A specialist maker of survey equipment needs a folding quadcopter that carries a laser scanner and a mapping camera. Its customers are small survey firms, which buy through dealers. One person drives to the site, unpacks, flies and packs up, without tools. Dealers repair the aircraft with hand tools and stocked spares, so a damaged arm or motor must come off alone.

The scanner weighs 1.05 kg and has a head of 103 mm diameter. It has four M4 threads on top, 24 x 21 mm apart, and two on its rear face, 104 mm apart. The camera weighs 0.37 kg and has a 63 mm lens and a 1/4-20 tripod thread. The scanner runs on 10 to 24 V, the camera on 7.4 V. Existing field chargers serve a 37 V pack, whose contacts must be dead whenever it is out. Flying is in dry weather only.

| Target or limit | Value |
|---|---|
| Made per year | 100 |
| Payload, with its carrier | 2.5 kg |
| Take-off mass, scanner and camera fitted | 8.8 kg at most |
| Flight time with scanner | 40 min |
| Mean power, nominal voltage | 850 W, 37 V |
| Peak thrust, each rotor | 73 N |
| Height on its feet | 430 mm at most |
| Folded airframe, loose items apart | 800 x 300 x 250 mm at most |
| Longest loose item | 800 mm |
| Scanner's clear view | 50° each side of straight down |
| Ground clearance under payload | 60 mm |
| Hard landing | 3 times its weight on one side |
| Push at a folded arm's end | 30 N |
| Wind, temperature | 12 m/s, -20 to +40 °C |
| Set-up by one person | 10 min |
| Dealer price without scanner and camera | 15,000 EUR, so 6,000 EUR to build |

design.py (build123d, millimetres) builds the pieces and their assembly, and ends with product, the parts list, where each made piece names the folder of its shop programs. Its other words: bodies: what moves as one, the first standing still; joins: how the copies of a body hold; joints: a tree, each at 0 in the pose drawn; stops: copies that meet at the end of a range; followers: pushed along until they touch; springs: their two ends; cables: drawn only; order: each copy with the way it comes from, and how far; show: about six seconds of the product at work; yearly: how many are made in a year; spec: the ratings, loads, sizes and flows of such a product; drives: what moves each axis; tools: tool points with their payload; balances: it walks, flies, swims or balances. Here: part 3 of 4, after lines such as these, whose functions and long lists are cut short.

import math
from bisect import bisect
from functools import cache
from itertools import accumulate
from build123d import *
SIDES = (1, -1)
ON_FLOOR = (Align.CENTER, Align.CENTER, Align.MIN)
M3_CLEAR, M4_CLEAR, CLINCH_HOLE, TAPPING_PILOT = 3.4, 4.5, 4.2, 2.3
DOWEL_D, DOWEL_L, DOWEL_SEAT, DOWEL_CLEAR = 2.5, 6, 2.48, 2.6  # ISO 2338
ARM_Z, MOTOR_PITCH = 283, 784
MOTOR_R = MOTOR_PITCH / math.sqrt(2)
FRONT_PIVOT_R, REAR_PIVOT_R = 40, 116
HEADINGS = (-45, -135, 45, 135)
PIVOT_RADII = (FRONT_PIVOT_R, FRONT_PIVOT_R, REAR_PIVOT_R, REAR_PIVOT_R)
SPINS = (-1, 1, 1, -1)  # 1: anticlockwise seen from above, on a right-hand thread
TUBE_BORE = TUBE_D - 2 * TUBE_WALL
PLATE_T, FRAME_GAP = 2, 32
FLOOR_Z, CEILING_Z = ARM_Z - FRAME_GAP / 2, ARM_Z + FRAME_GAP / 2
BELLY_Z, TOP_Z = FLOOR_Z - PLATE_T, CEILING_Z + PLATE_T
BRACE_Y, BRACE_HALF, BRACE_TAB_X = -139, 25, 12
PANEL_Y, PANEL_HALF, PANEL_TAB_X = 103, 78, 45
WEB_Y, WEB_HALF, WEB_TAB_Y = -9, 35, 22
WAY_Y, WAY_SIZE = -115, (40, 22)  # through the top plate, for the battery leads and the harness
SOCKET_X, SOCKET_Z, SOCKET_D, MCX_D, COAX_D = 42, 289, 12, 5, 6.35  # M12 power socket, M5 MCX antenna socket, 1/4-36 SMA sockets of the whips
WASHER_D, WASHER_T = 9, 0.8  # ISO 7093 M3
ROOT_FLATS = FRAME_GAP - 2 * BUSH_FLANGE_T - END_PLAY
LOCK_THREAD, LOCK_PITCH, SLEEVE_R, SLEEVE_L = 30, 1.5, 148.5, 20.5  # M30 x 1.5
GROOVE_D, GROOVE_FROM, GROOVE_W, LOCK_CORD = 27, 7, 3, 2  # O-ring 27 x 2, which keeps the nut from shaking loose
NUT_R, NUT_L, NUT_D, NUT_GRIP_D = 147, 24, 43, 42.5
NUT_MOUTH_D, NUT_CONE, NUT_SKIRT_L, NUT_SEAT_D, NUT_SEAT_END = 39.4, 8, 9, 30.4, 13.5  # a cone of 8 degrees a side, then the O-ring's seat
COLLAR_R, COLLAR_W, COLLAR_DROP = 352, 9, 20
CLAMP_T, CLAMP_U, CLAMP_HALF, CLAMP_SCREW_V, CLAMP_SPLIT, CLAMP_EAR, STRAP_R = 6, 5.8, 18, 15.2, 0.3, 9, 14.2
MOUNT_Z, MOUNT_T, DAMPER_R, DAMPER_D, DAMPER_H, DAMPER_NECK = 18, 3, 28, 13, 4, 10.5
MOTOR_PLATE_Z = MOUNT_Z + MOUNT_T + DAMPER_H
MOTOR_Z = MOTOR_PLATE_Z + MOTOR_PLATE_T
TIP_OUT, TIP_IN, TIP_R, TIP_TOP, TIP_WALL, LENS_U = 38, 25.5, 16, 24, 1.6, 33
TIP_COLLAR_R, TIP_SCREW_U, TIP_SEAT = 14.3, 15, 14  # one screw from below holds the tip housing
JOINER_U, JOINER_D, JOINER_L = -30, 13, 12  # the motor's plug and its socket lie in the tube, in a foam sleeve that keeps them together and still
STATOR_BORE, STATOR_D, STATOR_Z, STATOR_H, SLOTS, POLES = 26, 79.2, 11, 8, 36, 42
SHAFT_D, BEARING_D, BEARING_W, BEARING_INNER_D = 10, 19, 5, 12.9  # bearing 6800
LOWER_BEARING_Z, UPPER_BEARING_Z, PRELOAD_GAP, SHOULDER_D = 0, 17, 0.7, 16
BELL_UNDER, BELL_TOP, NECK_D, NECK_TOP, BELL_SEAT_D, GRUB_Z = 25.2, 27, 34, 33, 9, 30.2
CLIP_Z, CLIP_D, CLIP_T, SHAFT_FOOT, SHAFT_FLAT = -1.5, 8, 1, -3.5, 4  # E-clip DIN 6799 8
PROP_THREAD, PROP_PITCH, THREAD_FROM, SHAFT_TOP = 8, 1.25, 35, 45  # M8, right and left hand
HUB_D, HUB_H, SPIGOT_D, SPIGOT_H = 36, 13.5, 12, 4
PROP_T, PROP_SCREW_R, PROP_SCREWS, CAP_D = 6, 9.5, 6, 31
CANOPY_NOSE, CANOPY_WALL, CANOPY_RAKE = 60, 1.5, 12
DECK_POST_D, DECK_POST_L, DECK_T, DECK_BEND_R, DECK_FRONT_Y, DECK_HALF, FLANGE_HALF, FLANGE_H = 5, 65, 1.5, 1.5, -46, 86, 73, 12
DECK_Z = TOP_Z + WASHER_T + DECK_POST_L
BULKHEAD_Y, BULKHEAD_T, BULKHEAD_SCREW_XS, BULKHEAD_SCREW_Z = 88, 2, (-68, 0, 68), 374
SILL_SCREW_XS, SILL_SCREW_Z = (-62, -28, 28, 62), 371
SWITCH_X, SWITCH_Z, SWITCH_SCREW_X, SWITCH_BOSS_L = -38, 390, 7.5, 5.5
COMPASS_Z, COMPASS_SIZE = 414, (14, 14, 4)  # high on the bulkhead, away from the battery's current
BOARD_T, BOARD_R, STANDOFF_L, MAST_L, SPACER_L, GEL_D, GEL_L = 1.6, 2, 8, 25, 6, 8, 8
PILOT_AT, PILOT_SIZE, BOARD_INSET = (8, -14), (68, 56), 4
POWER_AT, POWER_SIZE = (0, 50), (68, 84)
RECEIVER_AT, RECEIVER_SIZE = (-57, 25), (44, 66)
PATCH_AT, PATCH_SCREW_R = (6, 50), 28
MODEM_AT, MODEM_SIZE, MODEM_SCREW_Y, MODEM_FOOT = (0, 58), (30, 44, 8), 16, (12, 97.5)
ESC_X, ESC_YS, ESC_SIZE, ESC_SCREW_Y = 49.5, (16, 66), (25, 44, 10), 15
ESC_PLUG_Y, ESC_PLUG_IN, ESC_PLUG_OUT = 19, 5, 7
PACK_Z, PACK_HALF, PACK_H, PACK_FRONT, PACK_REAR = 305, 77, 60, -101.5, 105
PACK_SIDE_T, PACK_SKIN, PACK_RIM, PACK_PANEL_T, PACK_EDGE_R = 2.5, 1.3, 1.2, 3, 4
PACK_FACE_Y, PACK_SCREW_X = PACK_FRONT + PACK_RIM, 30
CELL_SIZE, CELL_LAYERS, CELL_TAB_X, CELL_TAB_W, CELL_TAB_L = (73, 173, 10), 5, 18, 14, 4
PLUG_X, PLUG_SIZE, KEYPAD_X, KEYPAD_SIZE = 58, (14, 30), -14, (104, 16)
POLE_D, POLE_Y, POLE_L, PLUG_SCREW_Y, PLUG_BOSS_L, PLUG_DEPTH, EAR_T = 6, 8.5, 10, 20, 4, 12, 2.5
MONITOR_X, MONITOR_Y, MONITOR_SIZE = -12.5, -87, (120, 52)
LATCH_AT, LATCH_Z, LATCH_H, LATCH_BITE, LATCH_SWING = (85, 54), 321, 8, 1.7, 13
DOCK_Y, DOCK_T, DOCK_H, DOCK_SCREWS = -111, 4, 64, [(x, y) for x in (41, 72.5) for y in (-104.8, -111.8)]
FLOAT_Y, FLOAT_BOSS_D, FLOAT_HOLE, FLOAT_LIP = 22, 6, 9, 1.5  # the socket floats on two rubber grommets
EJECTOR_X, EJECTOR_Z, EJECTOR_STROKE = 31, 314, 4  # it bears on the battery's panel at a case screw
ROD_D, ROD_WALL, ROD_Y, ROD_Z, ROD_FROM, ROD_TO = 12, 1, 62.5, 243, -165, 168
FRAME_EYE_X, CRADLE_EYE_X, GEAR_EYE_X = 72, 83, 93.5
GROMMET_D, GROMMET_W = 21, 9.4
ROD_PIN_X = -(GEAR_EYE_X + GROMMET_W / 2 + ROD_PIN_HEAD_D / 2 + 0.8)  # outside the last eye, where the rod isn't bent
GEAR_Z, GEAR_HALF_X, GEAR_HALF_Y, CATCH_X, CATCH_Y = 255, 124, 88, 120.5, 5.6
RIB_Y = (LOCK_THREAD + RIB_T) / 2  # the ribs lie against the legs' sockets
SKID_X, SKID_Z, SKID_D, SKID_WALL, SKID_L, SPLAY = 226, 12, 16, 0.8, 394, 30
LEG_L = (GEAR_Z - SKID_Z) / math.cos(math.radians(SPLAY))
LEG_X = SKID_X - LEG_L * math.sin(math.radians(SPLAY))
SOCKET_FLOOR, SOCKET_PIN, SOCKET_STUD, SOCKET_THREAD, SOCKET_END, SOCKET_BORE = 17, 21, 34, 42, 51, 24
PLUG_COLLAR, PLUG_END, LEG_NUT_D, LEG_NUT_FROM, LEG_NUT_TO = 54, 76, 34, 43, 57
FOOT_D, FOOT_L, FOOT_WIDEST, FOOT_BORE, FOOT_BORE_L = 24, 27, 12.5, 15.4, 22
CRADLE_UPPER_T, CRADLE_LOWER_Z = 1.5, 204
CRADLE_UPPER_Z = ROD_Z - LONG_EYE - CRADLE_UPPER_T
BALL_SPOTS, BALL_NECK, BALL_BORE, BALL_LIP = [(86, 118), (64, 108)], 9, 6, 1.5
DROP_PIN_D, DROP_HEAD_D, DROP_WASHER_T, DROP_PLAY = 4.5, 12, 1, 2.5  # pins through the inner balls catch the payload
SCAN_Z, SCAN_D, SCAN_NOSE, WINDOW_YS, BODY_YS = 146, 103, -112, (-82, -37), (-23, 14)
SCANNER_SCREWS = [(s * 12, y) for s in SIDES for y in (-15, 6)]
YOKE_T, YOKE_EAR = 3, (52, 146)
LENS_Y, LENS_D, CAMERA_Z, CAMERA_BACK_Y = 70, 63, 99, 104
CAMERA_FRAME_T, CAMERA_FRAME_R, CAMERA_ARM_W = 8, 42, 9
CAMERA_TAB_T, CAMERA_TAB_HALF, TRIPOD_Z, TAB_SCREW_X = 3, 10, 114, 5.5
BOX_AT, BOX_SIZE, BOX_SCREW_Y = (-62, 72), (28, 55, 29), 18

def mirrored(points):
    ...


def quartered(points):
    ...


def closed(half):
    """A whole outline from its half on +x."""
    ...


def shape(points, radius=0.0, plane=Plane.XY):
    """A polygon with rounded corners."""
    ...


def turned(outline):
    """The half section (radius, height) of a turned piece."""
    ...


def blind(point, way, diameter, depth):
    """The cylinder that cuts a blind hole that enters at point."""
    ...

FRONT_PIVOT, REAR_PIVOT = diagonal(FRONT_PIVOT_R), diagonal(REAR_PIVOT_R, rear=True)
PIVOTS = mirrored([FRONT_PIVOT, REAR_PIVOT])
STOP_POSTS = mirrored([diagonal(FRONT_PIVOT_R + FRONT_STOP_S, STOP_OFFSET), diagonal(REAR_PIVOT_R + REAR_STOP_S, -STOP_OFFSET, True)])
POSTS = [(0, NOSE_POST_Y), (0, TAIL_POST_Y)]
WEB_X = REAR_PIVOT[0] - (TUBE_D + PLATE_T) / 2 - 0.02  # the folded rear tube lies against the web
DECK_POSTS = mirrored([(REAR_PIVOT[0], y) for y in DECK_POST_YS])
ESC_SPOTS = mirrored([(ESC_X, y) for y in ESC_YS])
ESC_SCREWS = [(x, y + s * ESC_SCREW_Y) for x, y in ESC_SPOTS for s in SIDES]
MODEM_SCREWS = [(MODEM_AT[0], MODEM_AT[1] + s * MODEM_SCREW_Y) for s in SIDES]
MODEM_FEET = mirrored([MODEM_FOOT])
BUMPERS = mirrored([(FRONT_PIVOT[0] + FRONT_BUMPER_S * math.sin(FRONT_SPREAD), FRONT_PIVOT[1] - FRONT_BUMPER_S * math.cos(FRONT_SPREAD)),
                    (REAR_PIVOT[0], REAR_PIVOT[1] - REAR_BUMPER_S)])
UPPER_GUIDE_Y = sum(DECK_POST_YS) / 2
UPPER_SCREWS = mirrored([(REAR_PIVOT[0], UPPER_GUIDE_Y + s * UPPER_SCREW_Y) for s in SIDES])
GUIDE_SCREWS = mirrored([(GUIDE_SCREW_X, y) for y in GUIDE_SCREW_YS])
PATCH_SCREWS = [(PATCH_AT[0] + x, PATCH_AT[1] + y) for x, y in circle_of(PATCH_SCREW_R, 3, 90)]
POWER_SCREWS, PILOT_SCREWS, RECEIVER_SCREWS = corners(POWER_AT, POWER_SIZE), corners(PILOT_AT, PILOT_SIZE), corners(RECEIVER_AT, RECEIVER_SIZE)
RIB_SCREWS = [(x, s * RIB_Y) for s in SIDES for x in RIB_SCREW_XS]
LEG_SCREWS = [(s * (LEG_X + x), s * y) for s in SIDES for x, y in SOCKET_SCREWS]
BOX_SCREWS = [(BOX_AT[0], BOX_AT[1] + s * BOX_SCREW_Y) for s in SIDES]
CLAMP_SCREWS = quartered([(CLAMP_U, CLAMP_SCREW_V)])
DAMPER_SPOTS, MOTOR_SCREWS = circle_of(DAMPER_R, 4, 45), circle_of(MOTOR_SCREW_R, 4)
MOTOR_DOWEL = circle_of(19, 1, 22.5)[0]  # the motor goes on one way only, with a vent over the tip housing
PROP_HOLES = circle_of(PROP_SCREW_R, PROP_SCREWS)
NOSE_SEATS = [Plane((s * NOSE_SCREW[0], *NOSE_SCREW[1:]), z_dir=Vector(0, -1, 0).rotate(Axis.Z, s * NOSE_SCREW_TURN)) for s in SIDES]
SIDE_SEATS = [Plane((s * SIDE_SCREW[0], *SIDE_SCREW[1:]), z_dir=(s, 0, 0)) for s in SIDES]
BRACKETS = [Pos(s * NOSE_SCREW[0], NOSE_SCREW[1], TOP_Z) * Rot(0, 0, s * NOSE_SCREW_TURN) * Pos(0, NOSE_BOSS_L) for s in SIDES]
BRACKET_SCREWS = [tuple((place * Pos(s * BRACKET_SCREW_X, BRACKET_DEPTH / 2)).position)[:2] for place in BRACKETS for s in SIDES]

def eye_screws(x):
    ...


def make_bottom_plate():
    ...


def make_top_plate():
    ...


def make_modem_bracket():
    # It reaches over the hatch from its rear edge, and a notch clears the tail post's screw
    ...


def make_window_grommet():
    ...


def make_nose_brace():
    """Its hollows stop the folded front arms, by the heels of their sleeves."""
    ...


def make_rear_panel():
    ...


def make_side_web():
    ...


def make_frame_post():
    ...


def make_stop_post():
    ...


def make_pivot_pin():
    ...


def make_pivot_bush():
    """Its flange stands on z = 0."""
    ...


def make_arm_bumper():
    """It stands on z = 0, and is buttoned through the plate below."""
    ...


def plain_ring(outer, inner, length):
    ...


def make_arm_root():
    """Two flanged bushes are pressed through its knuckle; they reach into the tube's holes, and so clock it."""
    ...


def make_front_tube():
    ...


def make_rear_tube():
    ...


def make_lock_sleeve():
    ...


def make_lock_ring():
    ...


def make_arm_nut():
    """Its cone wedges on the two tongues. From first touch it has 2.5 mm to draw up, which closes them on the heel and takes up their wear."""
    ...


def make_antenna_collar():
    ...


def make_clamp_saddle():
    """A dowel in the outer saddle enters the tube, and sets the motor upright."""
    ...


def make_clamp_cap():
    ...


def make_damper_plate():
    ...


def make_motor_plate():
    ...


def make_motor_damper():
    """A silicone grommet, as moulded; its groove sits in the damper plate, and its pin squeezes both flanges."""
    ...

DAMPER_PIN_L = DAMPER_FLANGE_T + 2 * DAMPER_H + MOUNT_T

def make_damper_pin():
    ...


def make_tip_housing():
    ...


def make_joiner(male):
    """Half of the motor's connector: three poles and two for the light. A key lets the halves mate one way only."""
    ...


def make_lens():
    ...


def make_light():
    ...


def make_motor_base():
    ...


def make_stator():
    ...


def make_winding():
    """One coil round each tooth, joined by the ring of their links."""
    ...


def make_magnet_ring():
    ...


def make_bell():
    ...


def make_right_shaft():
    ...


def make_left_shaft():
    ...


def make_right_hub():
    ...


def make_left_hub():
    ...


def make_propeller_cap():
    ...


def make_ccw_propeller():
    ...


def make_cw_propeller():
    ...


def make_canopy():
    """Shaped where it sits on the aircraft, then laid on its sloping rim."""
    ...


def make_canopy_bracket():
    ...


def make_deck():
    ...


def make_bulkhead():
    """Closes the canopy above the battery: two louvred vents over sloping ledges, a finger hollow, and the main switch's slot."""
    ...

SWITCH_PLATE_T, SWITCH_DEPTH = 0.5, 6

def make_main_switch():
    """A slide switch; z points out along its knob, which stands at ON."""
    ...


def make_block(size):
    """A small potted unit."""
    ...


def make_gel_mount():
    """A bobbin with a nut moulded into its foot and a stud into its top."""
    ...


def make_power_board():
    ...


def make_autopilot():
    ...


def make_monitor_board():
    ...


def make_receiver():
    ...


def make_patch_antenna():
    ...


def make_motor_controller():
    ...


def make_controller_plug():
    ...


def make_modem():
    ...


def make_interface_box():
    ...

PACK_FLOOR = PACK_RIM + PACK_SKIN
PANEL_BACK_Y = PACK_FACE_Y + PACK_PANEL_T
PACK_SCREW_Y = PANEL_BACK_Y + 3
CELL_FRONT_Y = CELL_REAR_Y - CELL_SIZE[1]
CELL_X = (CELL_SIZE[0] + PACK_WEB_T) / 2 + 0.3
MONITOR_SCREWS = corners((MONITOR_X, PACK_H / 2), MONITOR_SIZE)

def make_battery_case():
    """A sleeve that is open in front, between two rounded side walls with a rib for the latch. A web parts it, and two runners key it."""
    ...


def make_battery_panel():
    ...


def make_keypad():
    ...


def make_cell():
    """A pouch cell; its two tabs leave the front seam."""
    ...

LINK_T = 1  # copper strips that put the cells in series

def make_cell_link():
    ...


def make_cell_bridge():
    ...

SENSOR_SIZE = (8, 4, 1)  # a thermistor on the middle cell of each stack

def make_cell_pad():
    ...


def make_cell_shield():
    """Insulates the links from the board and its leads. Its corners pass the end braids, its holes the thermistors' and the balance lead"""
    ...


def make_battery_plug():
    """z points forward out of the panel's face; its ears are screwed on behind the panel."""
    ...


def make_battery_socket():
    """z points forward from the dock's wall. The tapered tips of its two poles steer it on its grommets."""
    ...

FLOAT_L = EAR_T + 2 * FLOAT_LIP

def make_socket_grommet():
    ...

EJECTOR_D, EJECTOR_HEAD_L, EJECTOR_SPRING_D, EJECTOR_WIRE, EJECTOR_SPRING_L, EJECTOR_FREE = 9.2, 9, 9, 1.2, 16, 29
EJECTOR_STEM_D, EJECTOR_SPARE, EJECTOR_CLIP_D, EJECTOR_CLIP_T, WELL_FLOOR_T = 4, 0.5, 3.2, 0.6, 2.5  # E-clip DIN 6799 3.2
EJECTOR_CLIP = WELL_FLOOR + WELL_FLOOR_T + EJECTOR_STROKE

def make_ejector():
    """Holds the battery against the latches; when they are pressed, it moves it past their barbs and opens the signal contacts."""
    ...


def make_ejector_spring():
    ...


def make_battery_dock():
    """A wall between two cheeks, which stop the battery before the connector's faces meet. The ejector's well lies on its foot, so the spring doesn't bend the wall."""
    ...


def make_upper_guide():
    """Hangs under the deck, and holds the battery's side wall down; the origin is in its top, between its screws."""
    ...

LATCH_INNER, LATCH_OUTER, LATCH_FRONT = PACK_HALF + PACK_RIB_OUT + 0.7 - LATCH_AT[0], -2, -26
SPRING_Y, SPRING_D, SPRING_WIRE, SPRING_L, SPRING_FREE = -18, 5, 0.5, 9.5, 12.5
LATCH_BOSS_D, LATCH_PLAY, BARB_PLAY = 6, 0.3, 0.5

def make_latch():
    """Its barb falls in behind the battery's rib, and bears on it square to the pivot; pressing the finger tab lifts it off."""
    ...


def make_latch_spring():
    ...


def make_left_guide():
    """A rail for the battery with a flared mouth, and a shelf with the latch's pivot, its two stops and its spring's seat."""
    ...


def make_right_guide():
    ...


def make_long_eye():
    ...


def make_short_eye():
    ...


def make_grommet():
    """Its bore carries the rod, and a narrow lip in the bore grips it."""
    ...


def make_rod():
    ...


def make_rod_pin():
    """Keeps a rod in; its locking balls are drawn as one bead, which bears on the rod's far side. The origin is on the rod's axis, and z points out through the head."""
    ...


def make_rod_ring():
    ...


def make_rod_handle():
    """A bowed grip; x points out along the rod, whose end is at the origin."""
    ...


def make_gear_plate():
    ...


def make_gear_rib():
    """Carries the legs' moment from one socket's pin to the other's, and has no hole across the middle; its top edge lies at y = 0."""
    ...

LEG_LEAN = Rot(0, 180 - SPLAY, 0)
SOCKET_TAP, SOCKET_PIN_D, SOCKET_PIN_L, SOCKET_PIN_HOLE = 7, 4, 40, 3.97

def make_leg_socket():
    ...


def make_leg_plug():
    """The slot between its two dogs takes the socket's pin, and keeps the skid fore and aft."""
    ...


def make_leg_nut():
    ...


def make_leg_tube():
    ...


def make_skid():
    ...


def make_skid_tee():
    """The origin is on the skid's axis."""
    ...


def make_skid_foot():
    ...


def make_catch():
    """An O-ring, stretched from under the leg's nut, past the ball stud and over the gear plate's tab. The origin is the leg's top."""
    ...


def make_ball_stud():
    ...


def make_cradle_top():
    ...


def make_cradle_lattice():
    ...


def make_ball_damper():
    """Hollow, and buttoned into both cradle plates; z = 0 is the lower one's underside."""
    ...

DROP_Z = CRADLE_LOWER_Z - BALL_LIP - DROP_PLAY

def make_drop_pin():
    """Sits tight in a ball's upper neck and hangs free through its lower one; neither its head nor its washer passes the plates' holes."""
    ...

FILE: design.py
# The scanner's parts: z points forward along its axis from the product's y = 0, y up
def make_scanner_body():
    top = CRADLE_LOWER_Z - SCAN_Z
    with BuildPart() as body:
        with BuildSketch(Plane.XY.offset(-BODY_YS[1])) as outline:
            with BuildLine():
                edge = Polyline(*closed([(38, -47), (59, -16), (59, 16), (38, 47), (19, top)]))
                ThreePointArc(edge @ 1, (0, -58.5), edge @ 0)
            make_face()
            fillet(outline.vertices(), 14)
        extrude(amount=BODY_YS[1] - BODY_YS[0])
        chamfer(body.faces().sort_by(Axis.Z)[-1].edges(), 1.5)
        with Locations(*[(s * 32, z, -BODY_YS[1]) for s in SIDES for z in range(-6, 16, 4)]):  # cooling grooves
            Box(26, 2, 3, mode=Mode.SUBTRACT)
        with Locations(*[(0, z, -BODY_YS[1]) for z in (7, 10, 13)]):
            Box(24, 1.2, 1.6, mode=Mode.SUBTRACT)
        with Locations((0, 24, -BODY_YS[1])):  # the seam of the connectors' cover
            Box(110, 0.8, 1.2, mode=Mode.SUBTRACT)
        add([blind((x, 45, -BODY_YS[1]), (0, 0, -1), d, 7) for x, d in ((6, 8), (-19, 10))])  # camera and supply sockets
        add([blind((x, z, -BODY_YS[1]), (0, 0, -1), d, out) for x, z, d, out in ((37, 28, 6, 5), (-20, 33, 3.5, 1))])  # button and status light
        add([blind((x, top, -y), (0, -1, 0), 4, 8) for x, y in SCANNER_SCREWS], mode=Mode.SUBTRACT)
        add([blind((s * YOKE_EAR[0], YOKE_EAR[1] - SCAN_Z, -BODY_YS[1]), (0, 0, 1), 4, 8) for s in SIDES], mode=Mode.SUBTRACT)
    return body.part


SPINDLE_D = 16


def make_scanner_head():
    """Base and cap, and the spindle between them."""
    r, (cap, base) = SCAN_D / 2, (-y for y in WINDOW_YS)
    with BuildPart() as head:
        revolve(turned([(0, -BODY_YS[0]), (r, -BODY_YS[0]), (r, base), (SPINDLE_D / 2 + 4, base), (SPINDLE_D / 2 + 4, base + 2), (SPINDLE_D / 2, base + 2),
                        (SPINDLE_D / 2, cap - 2), (SPINDLE_D / 2 + 4, cap - 2), (SPINDLE_D / 2 + 4, cap), (r, cap), (r, -SCAN_NOSE - 1.5), (r - 1.5, -SCAN_NOSE), (0, -SCAN_NOSE)]), Axis.Z)
    return head.part


def make_scanner_window():
    return plain_ring(SCAN_D - 1, SCAN_D - 5, WINDOW_YS[1] - WINDOW_YS[0])


def make_scanner_rotor():
    """The spinning optics: a lens for the lasers and one for the detectors"""
    length = WINDOW_YS[1] - WINDOW_YS[0] - 4.2
    with BuildPart() as rotor:
        Cylinder(45, length, align=ON_FLOOR)
        split(bisect_by=Plane.XZ.offset(32), keep=Keep.BOTTOM)
        add([blind((s * 15, -32, length / 2), (0, -1, 0), 26, 4) for s in SIDES])
        Hole(SPINDLE_D / 2 + 0.03)
    return rotor.part


CAMERA_ARM_X = CAMERA_FRAME_R - CAMERA_ARM_W / 2
CAMERA_FRAME_Z = CAMERA_Z - CAMERA_FRAME_T
YOKE_SCREW_Z, YOKE_BACK_Y = CAMERA_FRAME_Z + 3.6, BODY_YS[1] + YOKE_T
FRAME_BACK_Y, FRAME_TAP = CAMERA_BACK_Y + 5, 7


def make_camera_yoke():
    """Drawn in the product's x and z."""
    x, z = YOKE_EAR
    with BuildPart() as yoke:
        extrude(shape(closed([(CAMERA_FRAME_R, CAMERA_FRAME_Z - 1), (CAMERA_FRAME_R, CAMERA_Z + 6), (x + 5.5, z - 14), (x + 5.5, z + 6), (x - 6, z + 6), (x - 6, z - 12),
                              (CAMERA_FRAME_R - 13, CAMERA_Z + 3)]), 2), YOKE_T)
        with Locations(*mirrored([YOKE_EAR])):
            Hole(M4_CLEAR / 2)
        with Locations(*mirrored([(CAMERA_ARM_X, YOKE_SCREW_Z)])):
            Hole(M3_CLEAR / 2)
    return yoke.part


def make_camera_frame():
    """A ring round the lens, with two arms forward to the yoke; the origin is on the lens's axis."""
    reach, back = LENS_Y - YOKE_BACK_Y, FRAME_BACK_Y - LENS_Y
    with BuildPart() as frame:
        with BuildSketch() as outline:
            Circle(CAMERA_FRAME_R)
            Rectangle(2 * CAMERA_FRAME_R, reach, align=(Align.CENTER, Align.MAX))
            Rectangle(2 * (CAMERA_FRAME_R - CAMERA_ARM_W), reach, align=(Align.CENTER, Align.MAX), mode=Mode.SUBTRACT)
            Circle(CAMERA_FRAME_R - 2)
            fillet([v for v in outline.vertices() if 5 - reach < v.Y < -5], 3.5)
            split(bisect_by=Plane.XZ.offset(-back))
        extrude(amount=CAMERA_FRAME_T)
        Hole(LENS_D / 2 + 0.5)
        add([blind((s * CAMERA_ARM_X, -reach, YOKE_SCREW_Z - CAMERA_FRAME_Z), (0, 1, 0), 3, FRAME_TAP) for s in SIDES], mode=Mode.SUBTRACT)
        add([blind((s * TAB_SCREW_X, back, CAMERA_FRAME_T / 2), (0, -1, 0), 3, back - 28) for s in SIDES], mode=Mode.SUBTRACT)
    return frame.part


def make_camera_tab():
    """Drawn in the product's x and z; it carries the 1/4-20 tripod screw."""
    with BuildPart() as tab:
        extrude(shape(closed([(CAMERA_TAB_HALF, CAMERA_FRAME_Z), (CAMERA_TAB_HALF, TRIPOD_Z + 3), (5, TRIPOD_Z + 8)]), 2), CAMERA_TAB_T)
        with Locations((0, TRIPOD_Z)):
            Hole(6.6 / 2)
        with Locations(*mirrored([(TAB_SCREW_X, CAMERA_FRAME_Z + CAMERA_FRAME_T / 2)])):
            Hole(M3_CLEAR / 2)
    return tab.part


BAYONET = [(0, 5), (23, 5), (23, 3), (21.5, 3), (21.5, 0)]  # the lens's mount


def make_camera():
    """It looks down; the origin is the middle of its lens mount."""
    front, back = 36 - LENS_Y, CAMERA_BACK_Y - LENS_Y
    across = Plane.XZ.offset(-back)
    with BuildPart() as camera:
        extrude(shape([(-81, 31), (-81, -4), (-72, -16), (-52, -18), (-45, -12), (-45, 0), (41, 0), (41, 31)], 4, across), back - front)
        chamfer(camera.faces().sort_by(Axis.Y)[0].edges() + camera.faces().sort_by(Axis.Y)[-1].edges(), 1.2)
        add([blind((x, front + 1, 17), (0, -1, 0), 17, 5) for x in (-69, -48)])  # dials
        add(blind((-55, front + 10, -16), (0, 0, -1), 9, 3.5))  # shutter button
        with Locations((24, front + 11, 31)):  # eyepiece
            Box(28, 18, 7, align=ON_FLOOR)
        with Locations((-8, 9, 31)):  # screen
            Box(80, 42, 2, align=ON_FLOOR)
        with Locations((0, back - 1, TRIPOD_Z - CAMERA_Z)):  # tripod foot
            Box(24, FRAME_BACK_Y - CAMERA_BACK_Y + 1, 18, align=(Align.CENTER, Align.MIN, Align.CENTER))
        with Locations((-64, back, 25), (-63, back, 10)):  # door catches
            Box(10, 2, 3, mode=Mode.SUBTRACT)
        add(blind((0, FRAME_BACK_Y - LENS_Y, TRIPOD_Z - CAMERA_Z), (0, -1, 0), 6.35, 7), mode=Mode.SUBTRACT)
        revolve(turned([(0, 0), *BAYONET[::-1]]), Axis.Z, mode=Mode.SUBTRACT)
    return camera.part


def make_camera_lens():
    r = LENS_D / 2
    with BuildPart() as lens:
        revolve(turned([*BAYONET, (r - 1, 0), (r - 1, -10), (r, -11), (r, -15), (r - 1.2, -15.5), (r - 1.2, -17), (r, -17.5), (r, -23), (r - 2, -26), (25, -26), (24, -24),
                        (11, -24), (8, -21.5), (0, -22.5)]), Axis.Z)
    return lens.part


def make_tripod_screw():
    with BuildPart() as screw:
        revolve(turned([(0, -8), (3.175, -8), (3.175, 0), (6, 0), (6, 3.5), (5, 4.5), (0, 4.5)]), Axis.Z)
        with Locations((0, 0, 4.5)):
            Box(14, 1.6, 3, mode=Mode.SUBTRACT)
    return screw.part


# ---------------------------------------------------------------- Connectors, antennas and fasteners

def panel_socket(thread, inside, outside):
    """A threaded connector with a hexagon that bears on z = 0."""
    with BuildPart() as socket:
        with BuildSketch():
            RegularPolygon(thread / 2 + 1.8, 6, major_radius=False)
        extrude(amount=2)
        add(blind((0, 0, -inside), (0, 0, 1), thread, inside + outside))
    return socket.part


def make_power_socket():
    return panel_socket(SOCKET_D, 10, 10)


def make_coax_socket():
    return panel_socket(COAX_D, 7, 8)


def make_antenna_socket():
    with BuildPart() as socket:
        revolve(turned([(0, -7), (MCX_D / 2, -7), (MCX_D / 2, 0), (3.3, 0), (3.3, 1), (1.7, 1), (1.7, -3), (0, -3)]), Axis.Z)
    return socket.part


def make_hex_nut(thread, flats, height):
    with BuildPart() as nut:
        with BuildSketch():
            RegularPolygon(flats / 2, 6, major_radius=False)
            Circle(thread / 2, mode=Mode.SUBTRACT)
        extrude(amount=height)
    return nut.part


def make_power_plug():
    with BuildPart() as plug:
        revolve(turned([(0, 8), (SOCKET_D / 2, 8), (SOCKET_D / 2, 0), (7.3, 0), (7.3, 12), (6.2, 13), (6, 34), (3, 72), (0, 72)]), Axis.Z)
    return plug.part


WHIP_FERRULE = (24, 35)


def make_whip():
    """z runs down from its coupling nut."""
    a, b = WHIP_FERRULE
    with BuildPart() as whip:
        revolve(turned([(0, 6), (COAX_D / 2, 6), (COAX_D / 2, 0), (5.5, 0), (5.5, 15), (5, 15.5), (5, a), (4.2, a), (4.2, b), (5.3, b), (4.6, 58),
                        *[(r - 0.04 * k, 60 + 2.5 * k + dz) for k in range(8) for r, dz in ((3.7, 0), (4.3, 1.2))], (3, 80), (2, 81), (2, 146), (3, 147),
                        (4.2, 160), (3, 163), (0, 163)]), Axis.Z)
    return whip.part


def make_whip_ferrule():
    return plain_ring(10.6, 8.4, WHIP_FERRULE[1] - WHIP_FERRULE[0])


def make_deck_post():
    with BuildPart() as post:
        revolve(turned([(0, -5), (1.5, -5), (1.5, 0), (DECK_POST_D / 2, 0), (DECK_POST_D / 2, DECK_POST_L), (1.5, DECK_POST_L), (1.5, DECK_POST_L - 8), (0, DECK_POST_L - 8)]), Axis.Z)
    return post.part


def headed_screw(head, d, length, key):
    with BuildPart() as screw:
        revolve(turned([(0, -length), (d / 2 - 0.3, -length), (d / 2, 0.3 - length), (d / 2, 0), *head, (0, head[-1][1])]), Axis.Z)
        with BuildSketch(Plane.XY.offset(head[-1][1])):
            RegularPolygon(key / 2, 6, major_radius=False)
        extrude(amount=-0.6 * head[-1][1], mode=Mode.SUBTRACT)
    return screw.part


@cache
def make_button_screw(d, length):
    """ISO 7380"""
    return headed_screw([(0.95 * d, 0), (0.95 * d, 0.08 * d), (0.75 * d, 0.36 * d), (0.42 * d, 0.55 * d)], d, length, 0.64 * d)


def make_cap_screw():
    """ISO 4762 M2.5 x 30"""
    return headed_screw([(2.25, 0), (2.25, 2.3), (2.05, 2.5)], 2.5, 30, 2)

@cache
def make_tapping_screw(d, length):
    with BuildPart() as screw:
        revolve(turned([(0, -length), (0.1 * d, -length), (d / 2, 0.8 * d - length), (d / 2, 0), (0.95 * d, 0), (0.95 * d, 0.48 * d), (0.62 * d, 0.83 * d), (0, 0.83 * d)]), Axis.Z)
        with Locations((0, 0, 0.83 * d)):
            for angle in (0, 90):
                Box(d, 0.2 * d, 0.8 * d, rotation=(0, 0, angle), mode=Mode.SUBTRACT)
    return screw.part


def make_plain_pin(d, z0, z1):
    with BuildPart() as pin:
        add(blind((0, 0, z0), (0, 0, 1), d, z1 - z0))
    return pin.part


def make_clinch_nut():
    with BuildPart() as nut:
        revolve(turned([(1.5, -0.9), (2.1, -0.9), (2.1, 0), (3.15, 0), (3.15, 1.5), (1.5, 1.5)]), Axis.Z)
    return nut.part


def make_e_clip(groove, outer, thick):
    with BuildPart() as clip:
        add(plain_ring(outer, groove, thick))
        extrude(shape([(0, -0.375 * groove), (0.56 * outer, -0.56 * groove), (0.56 * outer, 0.56 * groove), (0, 0.375 * groove)]), thick, mode=Mode.SUBTRACT)
    return clip.part


# ---------------------------------------------------------------- Places

ARMS = [Pos(0, 0, ARM_Z) * Rot(0, 0, heading) for heading in HEADINGS]
TIPS = [arm * Pos(MOTOR_R, 0, 0) for arm in ARMS]
MOTORS = [tip * Pos(0, 0, MOTOR_Z) for tip in TIPS]
PROPS = [motor * Pos(0, 0, NECK_TOP + HUB_H) * Rot(0, 0, 90) for motor in MOTORS]
HUBS = [prop * Pos(0, 0, -HUB_H) for prop in PROPS]
LEG_TOPS = [Rot(0, 0, turn) * Pos(LEG_X, 0, GEAR_Z) for turn in (0, 180)]
LEGS = [top * LEG_LEAN for top in LEG_TOPS]
FLIP, FORWARD, REARWARD, OUTWARD = Rot(180, 0, 0), Rot(90, 0, 0), Rot(-90, 0, 0), Rot(0, 90, 0)
ACROSS = Location(Plane.YZ)  # a flat piece, upright across x
PACK = Pos(0, 0, PACK_Z)
LATCH_PLACES = [Pos(s * LATCH_AT[0], LATCH_AT[1], LATCH_Z) * Rot(0, 90 - 90 * s, 0) for s in SIDES]
LATCH_BOSS_Z = LATCH_Z + LATCH_H / 2 + LATCH_PLAY
SCANNER = Pos(0, 0, SCAN_Z) * FORWARD
CAMERA = Pos(0, LENS_Y, CAMERA_Z)
WHIP_SEATS = [arm * Pos(COLLAR_R, 0, -COLLAR_DROP) * FLIP for arm in ARMS[:2]]
REAR_SOCKETS = [Pos(s * SOCKET_X, PANEL_Y + PLATE_T / 2, SOCKET_Z) * REARWARD for s in (-1, 1)]
FRAME_EYES = [Pos(x, y, ROD_Z) * ACROSS for x, y in quartered([(FRAME_EYE_X, ROD_Y)])]
CRADLE_EYES = [Pos(x, y, ROD_Z) * ACROSS * Rot(0, 0, 180) for x, y in quartered([(CRADLE_EYE_X, ROD_Y)])]
GEAR_EYES = [Pos(x, y, ROD_Z) * ACROSS for x, y in quartered([(GEAR_EYE_X, ROD_Y)])]
BOARD_Z, PILOT_Z, RECEIVER_Z, PATCH_Z = FLOOR_Z + SPACER_L, DECK_Z + DECK_T + GEL_L, DECK_Z + STANDOFF_L, DECK_Z + MAST_L
CONTROLLERS = [Pos(x, y, FLOOR_Z) * Rot(0, 0, 180 * (y == ESC_YS[1])) for x, y in ESC_SPOTS]
MAIN_SWITCH = Pos(SWITCH_X, BULKHEAD_Y - SWITCH_BOSS_L, SWITCH_Z) * REARWARD
PLUG_Z = PACK_Z + PACK_H / 2
FLOATS = [Pos(PLUG_X, DOCK_Y, PLUG_Z + s * FLOAT_Y) * REARWARD for s in SIDES]
EJECTOR = Pos(EJECTOR_X, PACK_FACE_Y, EJECTOR_Z) * FORWARD
DROP_SPOTS = quartered(BALL_SPOTS[1:])
TAB_Y = CELL_FRONT_Y - CELL_TAB_L
RIGHT_HAND, LEFT_HAND = ([k for k in range(4) if SPINS[k] == spin] for spin in SIDES)


def along_arm(k, r):
    return ARMS[k] * Pos(r, 0, 0) * OUTWARD


def from_above(points, z):
    return [Pos(x, y, z) for x, y in points]


def from_below(points, z):
    return [Pos(x, y, z) * FLIP for x, y in points]


def on_each(places, spots):
    return [place * spot for place in places for spot in spots]


def put(piece, places):
    return [place * piece for place in places]


def lifted(places, z):
    return [place * Pos(0, 0, z) for place in places]


def layer_z(layer):
    return PACK_Z + PACK_FLOOR + (layer + 0.5) * CELL_SIZE[2]


if __name__ == "__main__":
    m3x5, m3x6, m3x8, m3x14, m3x16, m4x8, m4x10 = (make_button_screw(*size) for size in ((3, 5), (3, 6), (3, 8), (3, 14), (3, 16), (4, 8), (4, 10)))
    tapping, long_tapping, small_tapping = (make_tapping_screw(*size) for size in ((2.9, 9.5), (2.9, 13), (2.2, 6.5)))
    grommet, wide_washer, dowel = make_grommet(), plain_ring(WASHER_D, 3.2, WASHER_T), make_plain_pin(DOWEL_D, 0, DOWEL_L)
    bearing_seats = on_each(MOTORS, [Pos(0, 0, LOWER_BEARING_Z), Pos(0, 0, UPPER_BEARING_Z)])
    clamps = on_each(TIPS, [Pos(s * CLAMP_U, 0, 0) * ACROSS for s in SIDES])
    skids = [Pos(s * SKID_X, 0, SKID_Z) for s in SIDES]
    rods = [Pos(0, s * ROD_Y, ROD_Z) for s in (-1, 1)]
    assembly = Compound(children=[
        Pos(0, 0, BELLY_Z) * make_bottom_plate(),  # Bottom plate-1
        Pos(0, 0, CEILING_Z) * make_top_plate(),  # Top plate-1
        Pos(0, BRACE_Y, ARM_Z) * FORWARD * make_nose_brace(),  # Nose brace-1
        Pos(0, PANEL_Y, ARM_Z) * FORWARD * make_rear_panel(),  # Rear panel-1
        *put(make_side_web(), [Pos(s * WEB_X, WEB_Y, ARM_Z) * ACROSS for s in SIDES]),  # Side web
        *put(make_frame_post(), from_above(POSTS, FLOOR_Z)),  # Frame post
        *put(m3x8, from_below(POSTS, BELLY_Z) + from_above(POSTS, TOP_Z)),  # Post screw
        *put(make_stop_post(), from_above(STOP_POSTS, FLOOR_Z)),  # Stop post
        *put(m4x8, from_below(STOP_POSTS, BELLY_Z) + from_above(STOP_POSTS, TOP_Z)),  # Stop screw
        *put(make_pivot_pin(), from_above(PIVOTS, BELLY_Z)),  # Pivot pin
        *put(make_pivot_bush(), [place for pivot in PIVOTS for place in from_below([pivot], ARM_Z - ROOT_FLATS / 2) + from_above([pivot], ARM_Z + ROOT_FLATS / 2)]),  # Pivot bush
        *put(wide_washer, from_above(PIVOTS + DECK_POSTS[:2], TOP_Z)),  # Frame washer
        *put(m3x6, from_above(PIVOTS[:2], TOP_Z + WASHER_T)),  # Pivot screw
        *put(make_arm_bumper(), from_above(BUMPERS, FLOOR_Z) + from_below(BUMPERS, CEILING_Z)),  # Arm bumper
        *put(make_long_eye(), FRAME_EYES + CRADLE_EYES),  # Long eye
        *put(make_short_eye(), GEAR_EYES),  # Short eye
        *put(grommet, FRAME_EYES + CRADLE_EYES + GEAR_EYES[1::2]),  # Grommet
        *put(grommet, GEAR_EYES[::2]),  # Red grommet
        *put(m3x8, from_above(eye_screws(FRAME_EYE_X), FLOOR_Z) + from_below(eye_screws(CRADLE_EYE_X), CRADLE_UPPER_Z) + from_above(eye_screws(GEAR_EYE_X), GEAR_Z + PLATE_T)),  # Eye screw
        # Electrics in the centre frame
        Pos(0, WAY_Y, CEILING_Z) * make_window_grommet(),  # Window grommet-1
        *put(make_hex_nut(3, 5.5, SPACER_L), from_above(POWER_SCREWS, FLOOR_Z)),  # Board spacer
        *put(m3x14, from_below(POWER_SCREWS, BELLY_Z)),  # Spacer screw
        Pos(*POWER_AT, BOARD_Z) * make_power_board(),  # Power board-1
        *put(make_hex_nut(3, 5.5, 2.4), from_above(POWER_SCREWS, BOARD_Z + BOARD_T) + from_above(PILOT_SCREWS, PILOT_Z + BOARD_T)),  # Board nut
        *put(make_motor_controller(), CONTROLLERS),  # Motor controller
        *put(make_controller_plug(), on_each(CONTROLLERS, [Pos(0, -ESC_PLUG_Y, ESC_SIZE[2] - ESC_PLUG_IN)])),  # Controller plug
        Pos(*MODEM_AT, TOP_Z) * FLIP * make_modem(),  # Modem-1
        Pos(0, 0, TOP_Z) * make_modem_bracket(),  # Modem bracket-1
        *put(m3x6, from_above(MODEM_FEET, TOP_Z + PLATE_T)),  # Bracket screw
        *put(m3x8, from_below(ESC_SCREWS, BELLY_Z) + from_above(MODEM_SCREWS, TOP_Z + PLATE_T) + from_above(BOX_SCREWS, CRADLE_LOWER_Z + PLATE_T)),  # Module screw
        REAR_SOCKETS[0] * make_power_socket(),  # Power socket-1
        REAR_SOCKETS[0] * Pos(0, 0, -PLATE_T) * FLIP * make_hex_nut(SOCKET_D, 15, 3),  # Power socket nut-1
        REAR_SOCKETS[0] * Pos(0, 0, 2) * make_power_plug(),  # Power plug-1
        REAR_SOCKETS[1] * make_antenna_socket(),  # Antenna socket-1
        REAR_SOCKETS[1] * Pos(0, 0, -PLATE_T) * FLIP * make_hex_nut(MCX_D, 7, 2.5),  # Antenna socket nut-1
        # Arms
        *put(make_arm_root(), [along_arm(k, PIVOT_RADII[k]) for k in range(4)]),  # Arm root
        *put(make_front_tube(), [along_arm(k, FRONT_PIVOT_R) for k in (0, 1)]),  # Front tube
        *put(make_rear_tube(), [along_arm(k, REAR_PIVOT_R) for k in (2, 3)]),  # Rear tube
        *put(make_lock_sleeve(), [along_arm(k, SLEEVE_R) for k in range(4)]),  # Lock sleeve
        *put(make_lock_ring(), [along_arm(k, SLEEVE_R + GROOVE_FROM + GROOVE_W / 2) for k in range(4)]),  # Lock ring
        *put(make_arm_nut(), [along_arm(k, NUT_R) for k in range(4)]),  # Arm nut
        *put(make_antenna_collar(), [along_arm(k, COLLAR_R) for k in (0, 1)]),  # Antenna collar
        *put(make_coax_socket(), WHIP_SEATS),  # Coax socket
        *put(make_whip(), lifted(WHIP_SEATS, 2)),  # Whip
        *put(make_whip_ferrule(), lifted(WHIP_SEATS, 2 + WHIP_FERRULE[0])),  # Whip ferrule
        *put(make_clamp_saddle(), clamps),  # Clamp saddle
        *put(dowel, on_each(TIPS, [Pos(CLAMP_U, 0, MOUNT_Z - 0.5 - DOWEL_L)])),  # Saddle dowel
        *put(make_clamp_cap(), clamps),  # Clamp cap
        *put(make_cap_screw(), on_each(TIPS, from_below(CLAMP_SCREWS, -CLAMP_EAR))),  # Clamp screw
        *put(make_damper_plate(), lifted(TIPS, MOUNT_Z)),  # Damper plate
        *put(make_motor_damper(), on_each(TIPS, from_above(DAMPER_SPOTS, MOUNT_Z))),  # Motor damper
        *put(make_damper_pin(), on_each(TIPS, from_above(DAMPER_SPOTS, MOTOR_PLATE_Z - DAMPER_PIN_L))),  # Damper pin
        *put(m3x16, on_each(TIPS, from_below(DAMPER_SPOTS, MOTOR_PLATE_Z - DAMPER_PIN_L))),  # Damper screw
        *put(make_motor_plate(), lifted(TIPS, MOTOR_PLATE_Z)),  # Motor plate
        *put(m4x10, on_each(TIPS, from_below(MOTOR_SCREWS, MOTOR_PLATE_Z))),  # Motor screw
        *put(dowel, on_each(MOTORS, [Pos(*MOTOR_DOWEL, -DOWEL_L / 2)])),  # Motor dowel
        *put(make_joiner(True), [along_arm(k, MOTOR_R + JOINER_U) for k in range(4)]),  # Motor plug
        *put(make_joiner(False), [along_arm(k, MOTOR_R + JOINER_U) * Rot(0, 180, 0) for k in range(4)]),  # Motor socket
        *put(plain_ring(TUBE_BORE + 0.4, JOINER_D - 0.4, 2 * JOINER_L), [along_arm(k, MOTOR_R + JOINER_U - JOINER_L) for k in range(4)]),  # Plug sleeve
        *put(make_tip_housing(), TIPS),  # Tip housing
        *put(small_tapping, on_each(TIPS, from_below([(TIP_SCREW_U, 0)], -TIP_SEAT))),  # Tip screw
        *put(make_lens(), TIPS),  # Lens
        *put(make_light(), [tip * Pos(LENS_U, 0, -2) for tip in TIPS]),  # Light
        # Motors and propellers
        *put(make_motor_base(), MOTORS),  # Motor base
        *put(make_stator(), lifted(MOTORS, STATOR_Z)),  # Stator
        *put(make_winding(), lifted(MOTORS, STATOR_Z)),  # Winding
        *put(plain_ring(BEARING_D, BEARING_INNER_D + 0.1, BEARING_W), bearing_seats),  # Bearing outer ring
        *put(plain_ring(BEARING_INNER_D, SHAFT_D, BEARING_W), bearing_seats),  # Bearing inner ring
        *put(plain_ring(BEARING_D - 0.3, SHOULDER_D, PRELOAD_GAP), lifted(MOTORS, UPPER_BEARING_Z - PRELOAD_GAP)),  # Wave washer
        *put(plain_ring(12.5, SHAFT_D + 0.1, LOWER_BEARING_Z - CLIP_Z - CLIP_T), lifted(MOTORS, CLIP_Z + CLIP_T)),  # Shim
        *put(make_e_clip(CLIP_D, 16, CLIP_T), lifted(MOTORS, CLIP_Z)),  # Shaft clip
        *put(make_right_shaft(), [MOTORS[k] for k in RIGHT_HAND]),  # Right shaft
        *put(make_left_shaft(), [MOTORS[k] for k in LEFT_HAND]),  # Left shaft
        *put(make_bell(), MOTORS),  # Bell
        *put(make_magnet_ring(), MOTORS),  # Magnet ring
        *put(make_plain_pin(3, -12, 0), [motor * Pos(SHAFT_FLAT + 12, 0, GRUB_Z) * OUTWARD for motor in MOTORS]),  # Grub screw
        *put(make_right_hub(), [HUBS[k] for k in RIGHT_HAND]),  # Right hub
        *put(make_left_hub(), [HUBS[k] for k in LEFT_HAND]),  # Left hub
        *put(make_ccw_propeller(), [PROPS[k] for k in RIGHT_HAND]),  # Anticlockwise propeller
        *put(make_cw_propeller(), [PROPS[k] for k in LEFT_HAND]),  # Clockwise propeller
        *put(make_propeller_cap(), lifted(PROPS, PROP_T)),  # Propeller cap
        *put(m3x14, on_each(PROPS, from_above(PROP_HOLES, PROP_T + PLATE_T))),  # Propeller screw
        # Deck and canopy
        *put(make_clinch_nut(), [Pos(x, BULKHEAD_Y - DECK_T, BULKHEAD_SCREW_Z) * FORWARD for x in BULKHEAD_SCREW_XS]),  # Clinch nut
        *put(make_deck_post(), from_above(DECK_POSTS, TOP_Z + WASHER_T)),  # Deck post
        Pos(0, 0, DECK_Z) * make_deck(),  # Deck-1
        *put(m3x8, from_above(DECK_POSTS, DECK_Z + DECK_T)),  # Deck screw
        *put(make_upper_guide(), [Pos(s * REAR_PIVOT[0], UPPER_GUIDE_Y, DECK_Z) * Rot(0, 0, 90 - 90 * s) for s in SIDES]),  # Upper guide
        *put(tapping, from_above(UPPER_SCREWS, DECK_Z + DECK_T)),  # Guide screw
        *put(make_gel_mount(), from_above(PILOT_SCREWS, DECK_Z + DECK_T)),  # Gel mount
        *put(m3x5, from_below(PILOT_SCREWS, DECK_Z)),  # Mount screw
        Pos(*PILOT_AT, PILOT_Z) * make_autopilot(),  # Autopilot-1
        *put(plain_ring(CLINCH_HOLE, 3, STANDOFF_L), from_above(RECEIVER_SCREWS, DECK_Z)),  # Standoff
        Pos(*RECEIVER_AT, RECEIVER_Z) * make_receiver(),  # Satellite receiver-1
        *put(m3x6, from_above(RECEIVER_SCREWS, RECEIVER_Z + BOARD_T) + from_above(PATCH_SCREWS, PATCH_Z + BOARD_T)),  # Board screw
        *put(plain_ring(CLINCH_HOLE, 3, MAST_L), from_above(PATCH_SCREWS, DECK_Z)),  # Antenna standoff
        Pos(*PATCH_AT, PATCH_Z) * make_patch_antenna(),  # Satellite antenna-1
        make_bulkhead(),  # Bulkhead-1
        *put(m3x6, [Pos(x, BULKHEAD_Y + BULKHEAD_T, BULKHEAD_SCREW_Z) * REARWARD for x in BULKHEAD_SCREW_XS]),  # Bulkhead screw
        *put(small_tapping, [Pos(x, BULKHEAD_Y + BULKHEAD_T, SILL_SCREW_Z) * REARWARD for x in SILL_SCREW_XS]),  # Sill screw
        MAIN_SWITCH * make_main_switch(),  # Main switch-1
        *put(small_tapping, on_each([MAIN_SWITCH], from_below(mirrored([(SWITCH_SCREW_X, 0)]), -SWITCH_PLATE_T))),  # Switch screw
        Pos(0, BULKHEAD_Y, COMPASS_Z) * FORWARD * make_block(COMPASS_SIZE),  # Compass-1
        *put(make_canopy_bracket(), BRACKETS),  # Canopy bracket
        Rot(CANOPY_RAKE, 0, 0) * make_canopy(),  # Canopy-1
        *put(long_tapping, [Location(seat) for seat in NOSE_SEATS]),  # Nose screw
        *put(tapping, [Location(seat) for seat in SIDE_SEATS]),  # Side screw
        Pos(0, 0, TOP_Z) * make_left_guide(),  # Left guide-1
        Pos(0, 0, TOP_Z) * make_right_guide(),  # Right guide-1
        *put(make_latch(), LATCH_PLACES),  # Latch
        *put(make_latch_spring(), on_each(LATCH_PLACES, [Pos(LATCH_OUTER, SPRING_Y, 0) * OUTWARD])),  # Latch spring
        *put(wide_washer, from_above(mirrored([LATCH_AT]), LATCH_BOSS_Z)),  # Latch washer
        *put(long_tapping, from_above(mirrored([LATCH_AT]), LATCH_BOSS_Z + WASHER_T)),  # Latch screw
        Pos(0, 0, TOP_Z) * make_battery_dock(),  # Battery dock-1
        Pos(PLUG_X, DOCK_Y, PLUG_Z) * FORWARD * make_battery_socket(),  # Battery socket-1
        *put(make_socket_grommet(), FLOATS),  # Socket grommet
        *put(wide_washer, lifted(FLOATS, FLOAT_L)),  # Socket washer
        *put(tapping, lifted(FLOATS, FLOAT_L + WASHER_T)),  # Socket screw
        EJECTOR * make_ejector(),  # Ejector-1
        EJECTOR * Pos(0, 0, EJECTOR_HEAD_L) * make_ejector_spring(),  # Ejector spring-1
        EJECTOR * Pos(0, 0, EJECTOR_CLIP) * make_e_clip(EJECTOR_CLIP_D, 7, EJECTOR_CLIP_T),  # Ejector clip-1
        *put(tapping, from_below(GUIDE_SCREWS + DOCK_SCREWS + BRACKET_SCREWS, CEILING_Z)),  # Fitting screw
        # Battery
        PACK * make_battery_case(),  # Battery case-1
        PACK * make_battery_panel(),  # Battery panel-1
        *put(make_cell(), [Pos(s * CELL_X, CELL_FRONT_Y, layer_z(k)) for s in SIDES for k in range(CELL_LAYERS)]),  # Cell
        *put(make_cell_link(), [Pos(s * (CELL_X - (-1) ** k * CELL_TAB_X), TAB_Y, layer_z(k + 0.5)) * FORWARD for s in SIDES for k in range(CELL_LAYERS - 1)]),  # Cell link
        Pos(0, TAB_Y, layer_z(CELL_LAYERS - 1)) * FORWARD * make_cell_bridge(),  # Cell bridge-1
        *put(make_cell_pad(), from_above(mirrored([(CELL_X, CELL_FRONT_Y + CELL_SIZE[1] / 2)]), layer_z(CELL_LAYERS - 0.5))),  # Cell pad
        *put(make_block(SENSOR_SIZE), [Pos(s * CELL_X, CELL_FRONT_Y, layer_z(CELL_LAYERS // 2)) * FORWARD for s in SIDES]),  # Cell thermistor
        Pos(0, TAB_Y - LINK_T, layer_z(CELL_LAYERS // 2)) * FORWARD * make_cell_shield(),  # Cell shield-1
        PACK * Pos(MONITOR_X, MONITOR_Y, PACK_H / 2) * FORWARD * make_monitor_board(),  # Monitor board-1
        PACK * Pos(PLUG_X, PACK_FACE_Y, PACK_H / 2) * FORWARD * make_battery_plug(),  # Battery plug-1
        *put(small_tapping, [Pos(PLUG_X, PANEL_BACK_Y + PLUG_BOSS_L + EAR_T, PLUG_Z + s * PLUG_SCREW_Y) * REARWARD for s in SIDES]),  # Plug screw
        PACK * Pos(KEYPAD_X, PACK_FACE_Y + 1, PACK_H / 2) * FORWARD * make_keypad(),  # Keypad-1
        *put(small_tapping, [PACK * Pos(x, MONITOR_Y, z) * REARWARD for x, z in MONITOR_SCREWS]),  # Monitor screw
        *put(small_tapping, on_each([PACK], from_above(spots := mirrored([(PACK_SCREW_X, PACK_SCREW_Y)]), PACK_H - PACK_RIM) + from_below(spots, PACK_RIM))),  # Case screw
        # Landing gear and rods
        Pos(0, 0, GEAR_Z) * make_gear_plate(),  # Gear plate-1
        *put(make_gear_rib(), [Pos(0, s * RIB_Y, GEAR_Z) * FORWARD for s in SIDES]),  # Gear rib
        *put(m3x8, from_above(RIB_SCREWS + LEG_SCREWS, GEAR_Z + PLATE_T)),  # Gear screw
        *put(make_leg_socket(), LEGS),  # Leg socket
        *put(make_plain_pin(SOCKET_PIN_D, 0, SOCKET_PIN_L), [leg * Pos(0, SOCKET_PIN_L / 2, SOCKET_PIN) * FORWARD for leg in LEGS]),  # Socket pin
        *put(make_ball_stud(), [leg * Pos(-LOCK_THREAD / 2, 0, SOCKET_STUD) * Rot(0, -90, 0) for leg in LEGS]),  # Ball stud
        *put(make_leg_plug(), LEGS),  # Leg plug
        *put(make_leg_nut(), LEGS),  # Leg nut
        *put(make_leg_tube(), lifted(LEGS, PLUG_COLLAR)),  # Leg tube
        *put(make_catch(), LEG_TOPS),  # Leg catch
        *put(make_skid_tee(), lifted(LEGS, LEG_L)),  # Skid tee
        *put(make_skid(), [skid * Pos(0, SKID_L / 2, 0) * FORWARD for skid in skids]),  # Skid
        *put(make_skid_foot(), on_each(skids, [way * Pos(0, 0, SKID_L / 2 - FOOT_BORE_L) for way in (FORWARD, REARWARD)])),  # Skid foot
        *put(make_rod(), [rod * Pos(ROD_FROM, 0, 0) * OUTWARD for rod in rods]),  # Rod
        *put(make_rod_ring(), [rod * Pos(GEAR_EYE_X + GROMMET_W / 2, 0, 0) * OUTWARD for rod in rods]),  # Rod ring
        *put(make_rod_handle(), [rod * Pos(ROD_TO, 0, 0) for rod in rods]),  # Rod handle
        *put(make_rod_pin(), [rod * Pos(ROD_PIN_X, 0, 0) * turn for rod, turn in zip(rods, (FORWARD, REARWARD))]),  # Rod pin
        # Payload
        Pos(0, 0, CRADLE_UPPER_Z) * make_cradle_top(),  # Cradle top-1
        Pos(0, 0, CRADLE_LOWER_Z) * make_cradle_lattice(),  # Cradle lattice-1
        *put(make_ball_damper(), from_above(quartered(BALL_SPOTS), CRADLE_LOWER_Z)),  # Ball damper
        *put(make_drop_pin(), from_above(DROP_SPOTS, DROP_Z)),  # Drop pin

        *put(plain_ring(DROP_HEAD_D, 3.2, DROP_WASHER_T), from_below(DROP_SPOTS, DROP_Z)),  # Drop washer
        *put(m3x6, from_below(DROP_SPOTS, DROP_Z - DROP_WASHER_T)),  # Drop screw
        SCANNER * make_scanner_body(),  # Scanner body-1
        SCANNER * make_scanner_head(),  # Scanner head-1
        SCANNER * Pos(0, 0, -WINDOW_YS[1]) * make_scanner_window(),  # Scanner window-1
        SCANNER * Pos(0, 0, 2.1 - WINDOW_YS[1]) * make_scanner_rotor(),  # Scanner rotor-1
        *put(m4x8, from_above(SCANNER_SCREWS, CRADLE_LOWER_Z + PLATE_T) + [Pos(x, YOKE_BACK_Y, z) * REARWARD for x, z in mirrored([YOKE_EAR])]),  # Scanner screw
        Pos(*BOX_AT, CRADLE_LOWER_Z) * FLIP * make_interface_box(),  # Interface box-1
        Pos(0, YOKE_BACK_Y, 0) * FORWARD * make_camera_yoke(),  # Camera yoke-1
        CAMERA * Pos(0, 0, -CAMERA_FRAME_T) * make_camera_frame(),  # Camera frame-1
        Pos(0, FRAME_BACK_Y + CAMERA_TAB_T, 0) * FORWARD * make_camera_tab(),  # Camera tab-1
        *put(m3x8, [Pos(s * CAMERA_ARM_X, BODY_YS[1], YOKE_SCREW_Z) * FORWARD for s in SIDES]),  # Yoke screw
        *put(m3x8, [Pos(s * TAB_SCREW_X, FRAME_BACK_Y + CAMERA_TAB_T, CAMERA_Z - CAMERA_FRAME_T / 2) * REARWARD for s in SIDES]),  # Tab screw
        CAMERA * make_camera(),  # Camera-1
        CAMERA * make_camera_lens(),  # Camera lens-1
        Pos(0, FRAME_BACK_Y + CAMERA_TAB_T, TRIPOD_Z) * REARWARD * make_tripod_screw(),  # Tripod screw-1
    ])


# ---------------------------------------------------------------- The product

def made(material, finish, **more):
    return {"material": material, "finish": finish, **more}


def bought(name, finish=None, grams=None, **more):
    return {"bought": name, **({"finish": finish} if finish else {}), **({"grams": grams} if grams else {}), **more}


def thread(male, d, pitch, start, end):
    start, end = ([0, 0, z] if isinstance(z, (int, float)) else list(z) for z in (start, end))
    return {"male": male, "d": d, "pitch": pitch, "from": start, "to": end}


def unit_threads(screw_y):
    return [thread(False, 3, 0.5, (0, s * screw_y, 0), (0, s * screw_y, 7)) for s in SIDES]


HARD_ALLOY, ALLOY, NYLON, STAINLESS = "aluminium 7075-T6", "aluminium 6061-T6", "PA12", "stainless steel 303"
CARBON, BLACK, PLASTIC, RUBBER = "#232426 anodised", "#1b1b1d anodised", "#252527 plastic", "black rubber"
MOTOR = "frameless outrunner motor 8108, 36 slots 42 poles, 100 rpm/V, 42 V 30 A"
SCANNER_NAME = "laser scanner with motor, encoder, inertial unit and satellite receiver, 10 to 24 V 15 W"
CAMERA_NAME, WHIP_NAME = "24 MP APS-C camera with 20 mm lens, 7.4 V 3 W", "868 MHz whip antenna with SMA plug"
JOINER_NAME, BRIGHT = "motor connector 60 V 30 A, keyed, with two signal poles", "stainless steel"
SMA_PITCH, TRIPOD_PITCH = 0.706, 1.27

PIECES = {
    **{name: made(HARD_ALLOY, CARBON) for name in ("Bottom plate", "Top plate", "Nose brace", "Rear panel", "Side web", "Gear plate", "Gear rib", "Cradle top", "Cradle lattice",
                                                   "Damper plate", "Motor plate", "Modem bracket", "Front tube", "Rear tube", "Leg tube", "Skid", "Rod")},
    **{name: made(ALLOY, BLACK) for name in ("Frame post", "Arm root", "Long eye", "Short eye", "Clamp saddle", "Clamp cap", "Motor base", "Bell", "Leg plug")},
    **{name: made(ALLOY, "aluminium") for name in ("Damper pin", "Drop pin", "Ejector", "Camera yoke", "Camera frame", "Camera tab")},
    **{name: made(NYLON, PLASTIC) for name in ("Antenna collar", "Tip housing", "Canopy bracket", "Left guide", "Right guide", "Upper guide", "Battery dock", "Battery case",
                                               "Battery panel", "Latch", "Skid tee", "Rod ring", "Rod handle")},
    **{name: made("FR4", "green plastic") for name in ("Power board", "Autopilot", "Monitor board")},
    **{name: made(HARD_ALLOY, BLACK) for name in ("Propeller cap", "Stop post")},
    "Pivot pin": made("stainless steel 420", "stainless steel"),
    **{name: made("stainless steel 304", "stainless steel") for name in ("Latch spring", "Ejector spring")},
    "Lock sleeve": made(ALLOY, BLACK, threads=[thread(True, LOCK_THREAD, LOCK_PITCH, GROOVE_FROM + GROOVE_W, SLEEVE_L)]),
    "Arm nut": made(HARD_ALLOY, BLACK, threads=[thread(False, LOCK_THREAD, LOCK_PITCH, NUT_SEAT_END, NUT_L)]),
    "Leg socket": made(ALLOY, BLACK, threads=[thread(True, LOCK_THREAD, LOCK_PITCH, SOCKET_THREAD, SOCKET_END)]),
    "Leg nut": made(ALLOY, "#3a3b3d anodised", threads=[thread(False, LOCK_THREAD, LOCK_PITCH, LEG_NUT_FROM, SOCKET_END)]),
    **{f"{hand} shaft": made(STAINLESS, "stainless steel", threads=[thread(True, PROP_THREAD, PROP_PITCH, THREAD_FROM, SHAFT_TOP)]) for hand in ("Right", "Left")},
    **{f"{hand} hub": made(ALLOY, BLACK, threads=[thread(False, PROP_THREAD, PROP_PITCH, 0, HUB_H + SPIGOT_H)]) for hand in ("Right", "Left")},
    "Motor damper": made("silicone", "#e8502a rubber"),
    "Skid foot": made("rubber EPDM", RUBBER),
    "Lens": made("resin", "#e4e4e4 plastic"),
    "Canopy": made(NYLON, "#f2600f paint", inside="#4a4b4d plastic"),
    "Bulkhead": made(NYLON, "#57585a plastic"),
    "Deck": made("aluminium 5052-H32", BLACK),
    "Cell link": made("copper", "copper"),
    "Cell bridge": made("copper", "copper"),
    "Cell pad": made("foam", "dark grey foam"),
    "Cell shield": made("PET", "white plastic"),
    **{name: bought("ISO7380 M3x8") for name in ("Eye screw", "Module screw", "Deck screw", "Gear screw", "Yoke screw", "Tab screw")},
    **{name: bought("ISO7380 M3x6") for name in ("Board screw", "Pivot screw", "Bracket screw", "Drop screw")},
    **{name: bought("ISO7380 M3x14", BRIGHT) for name in ("Propeller screw", "Spacer screw")},
    **{name: bought("ISO7380 M4x8") for name in ("Stop screw", "Scanner screw")},
    **{name: bought("TAPPING 2.9x13") for name in ("Nose screw", "Latch screw")},
    **{name: bought("TAPPING 2.9x9.5") for name in ("Side screw", "Fitting screw", "Guide screw", "Socket screw")},
    **{name: bought("wide washer ISO 7093 M3, 3.2 x 9 x 0.8", "blackened steel", 0.35, material="steel") for name in ("Frame washer", "Latch washer", "Socket washer")},
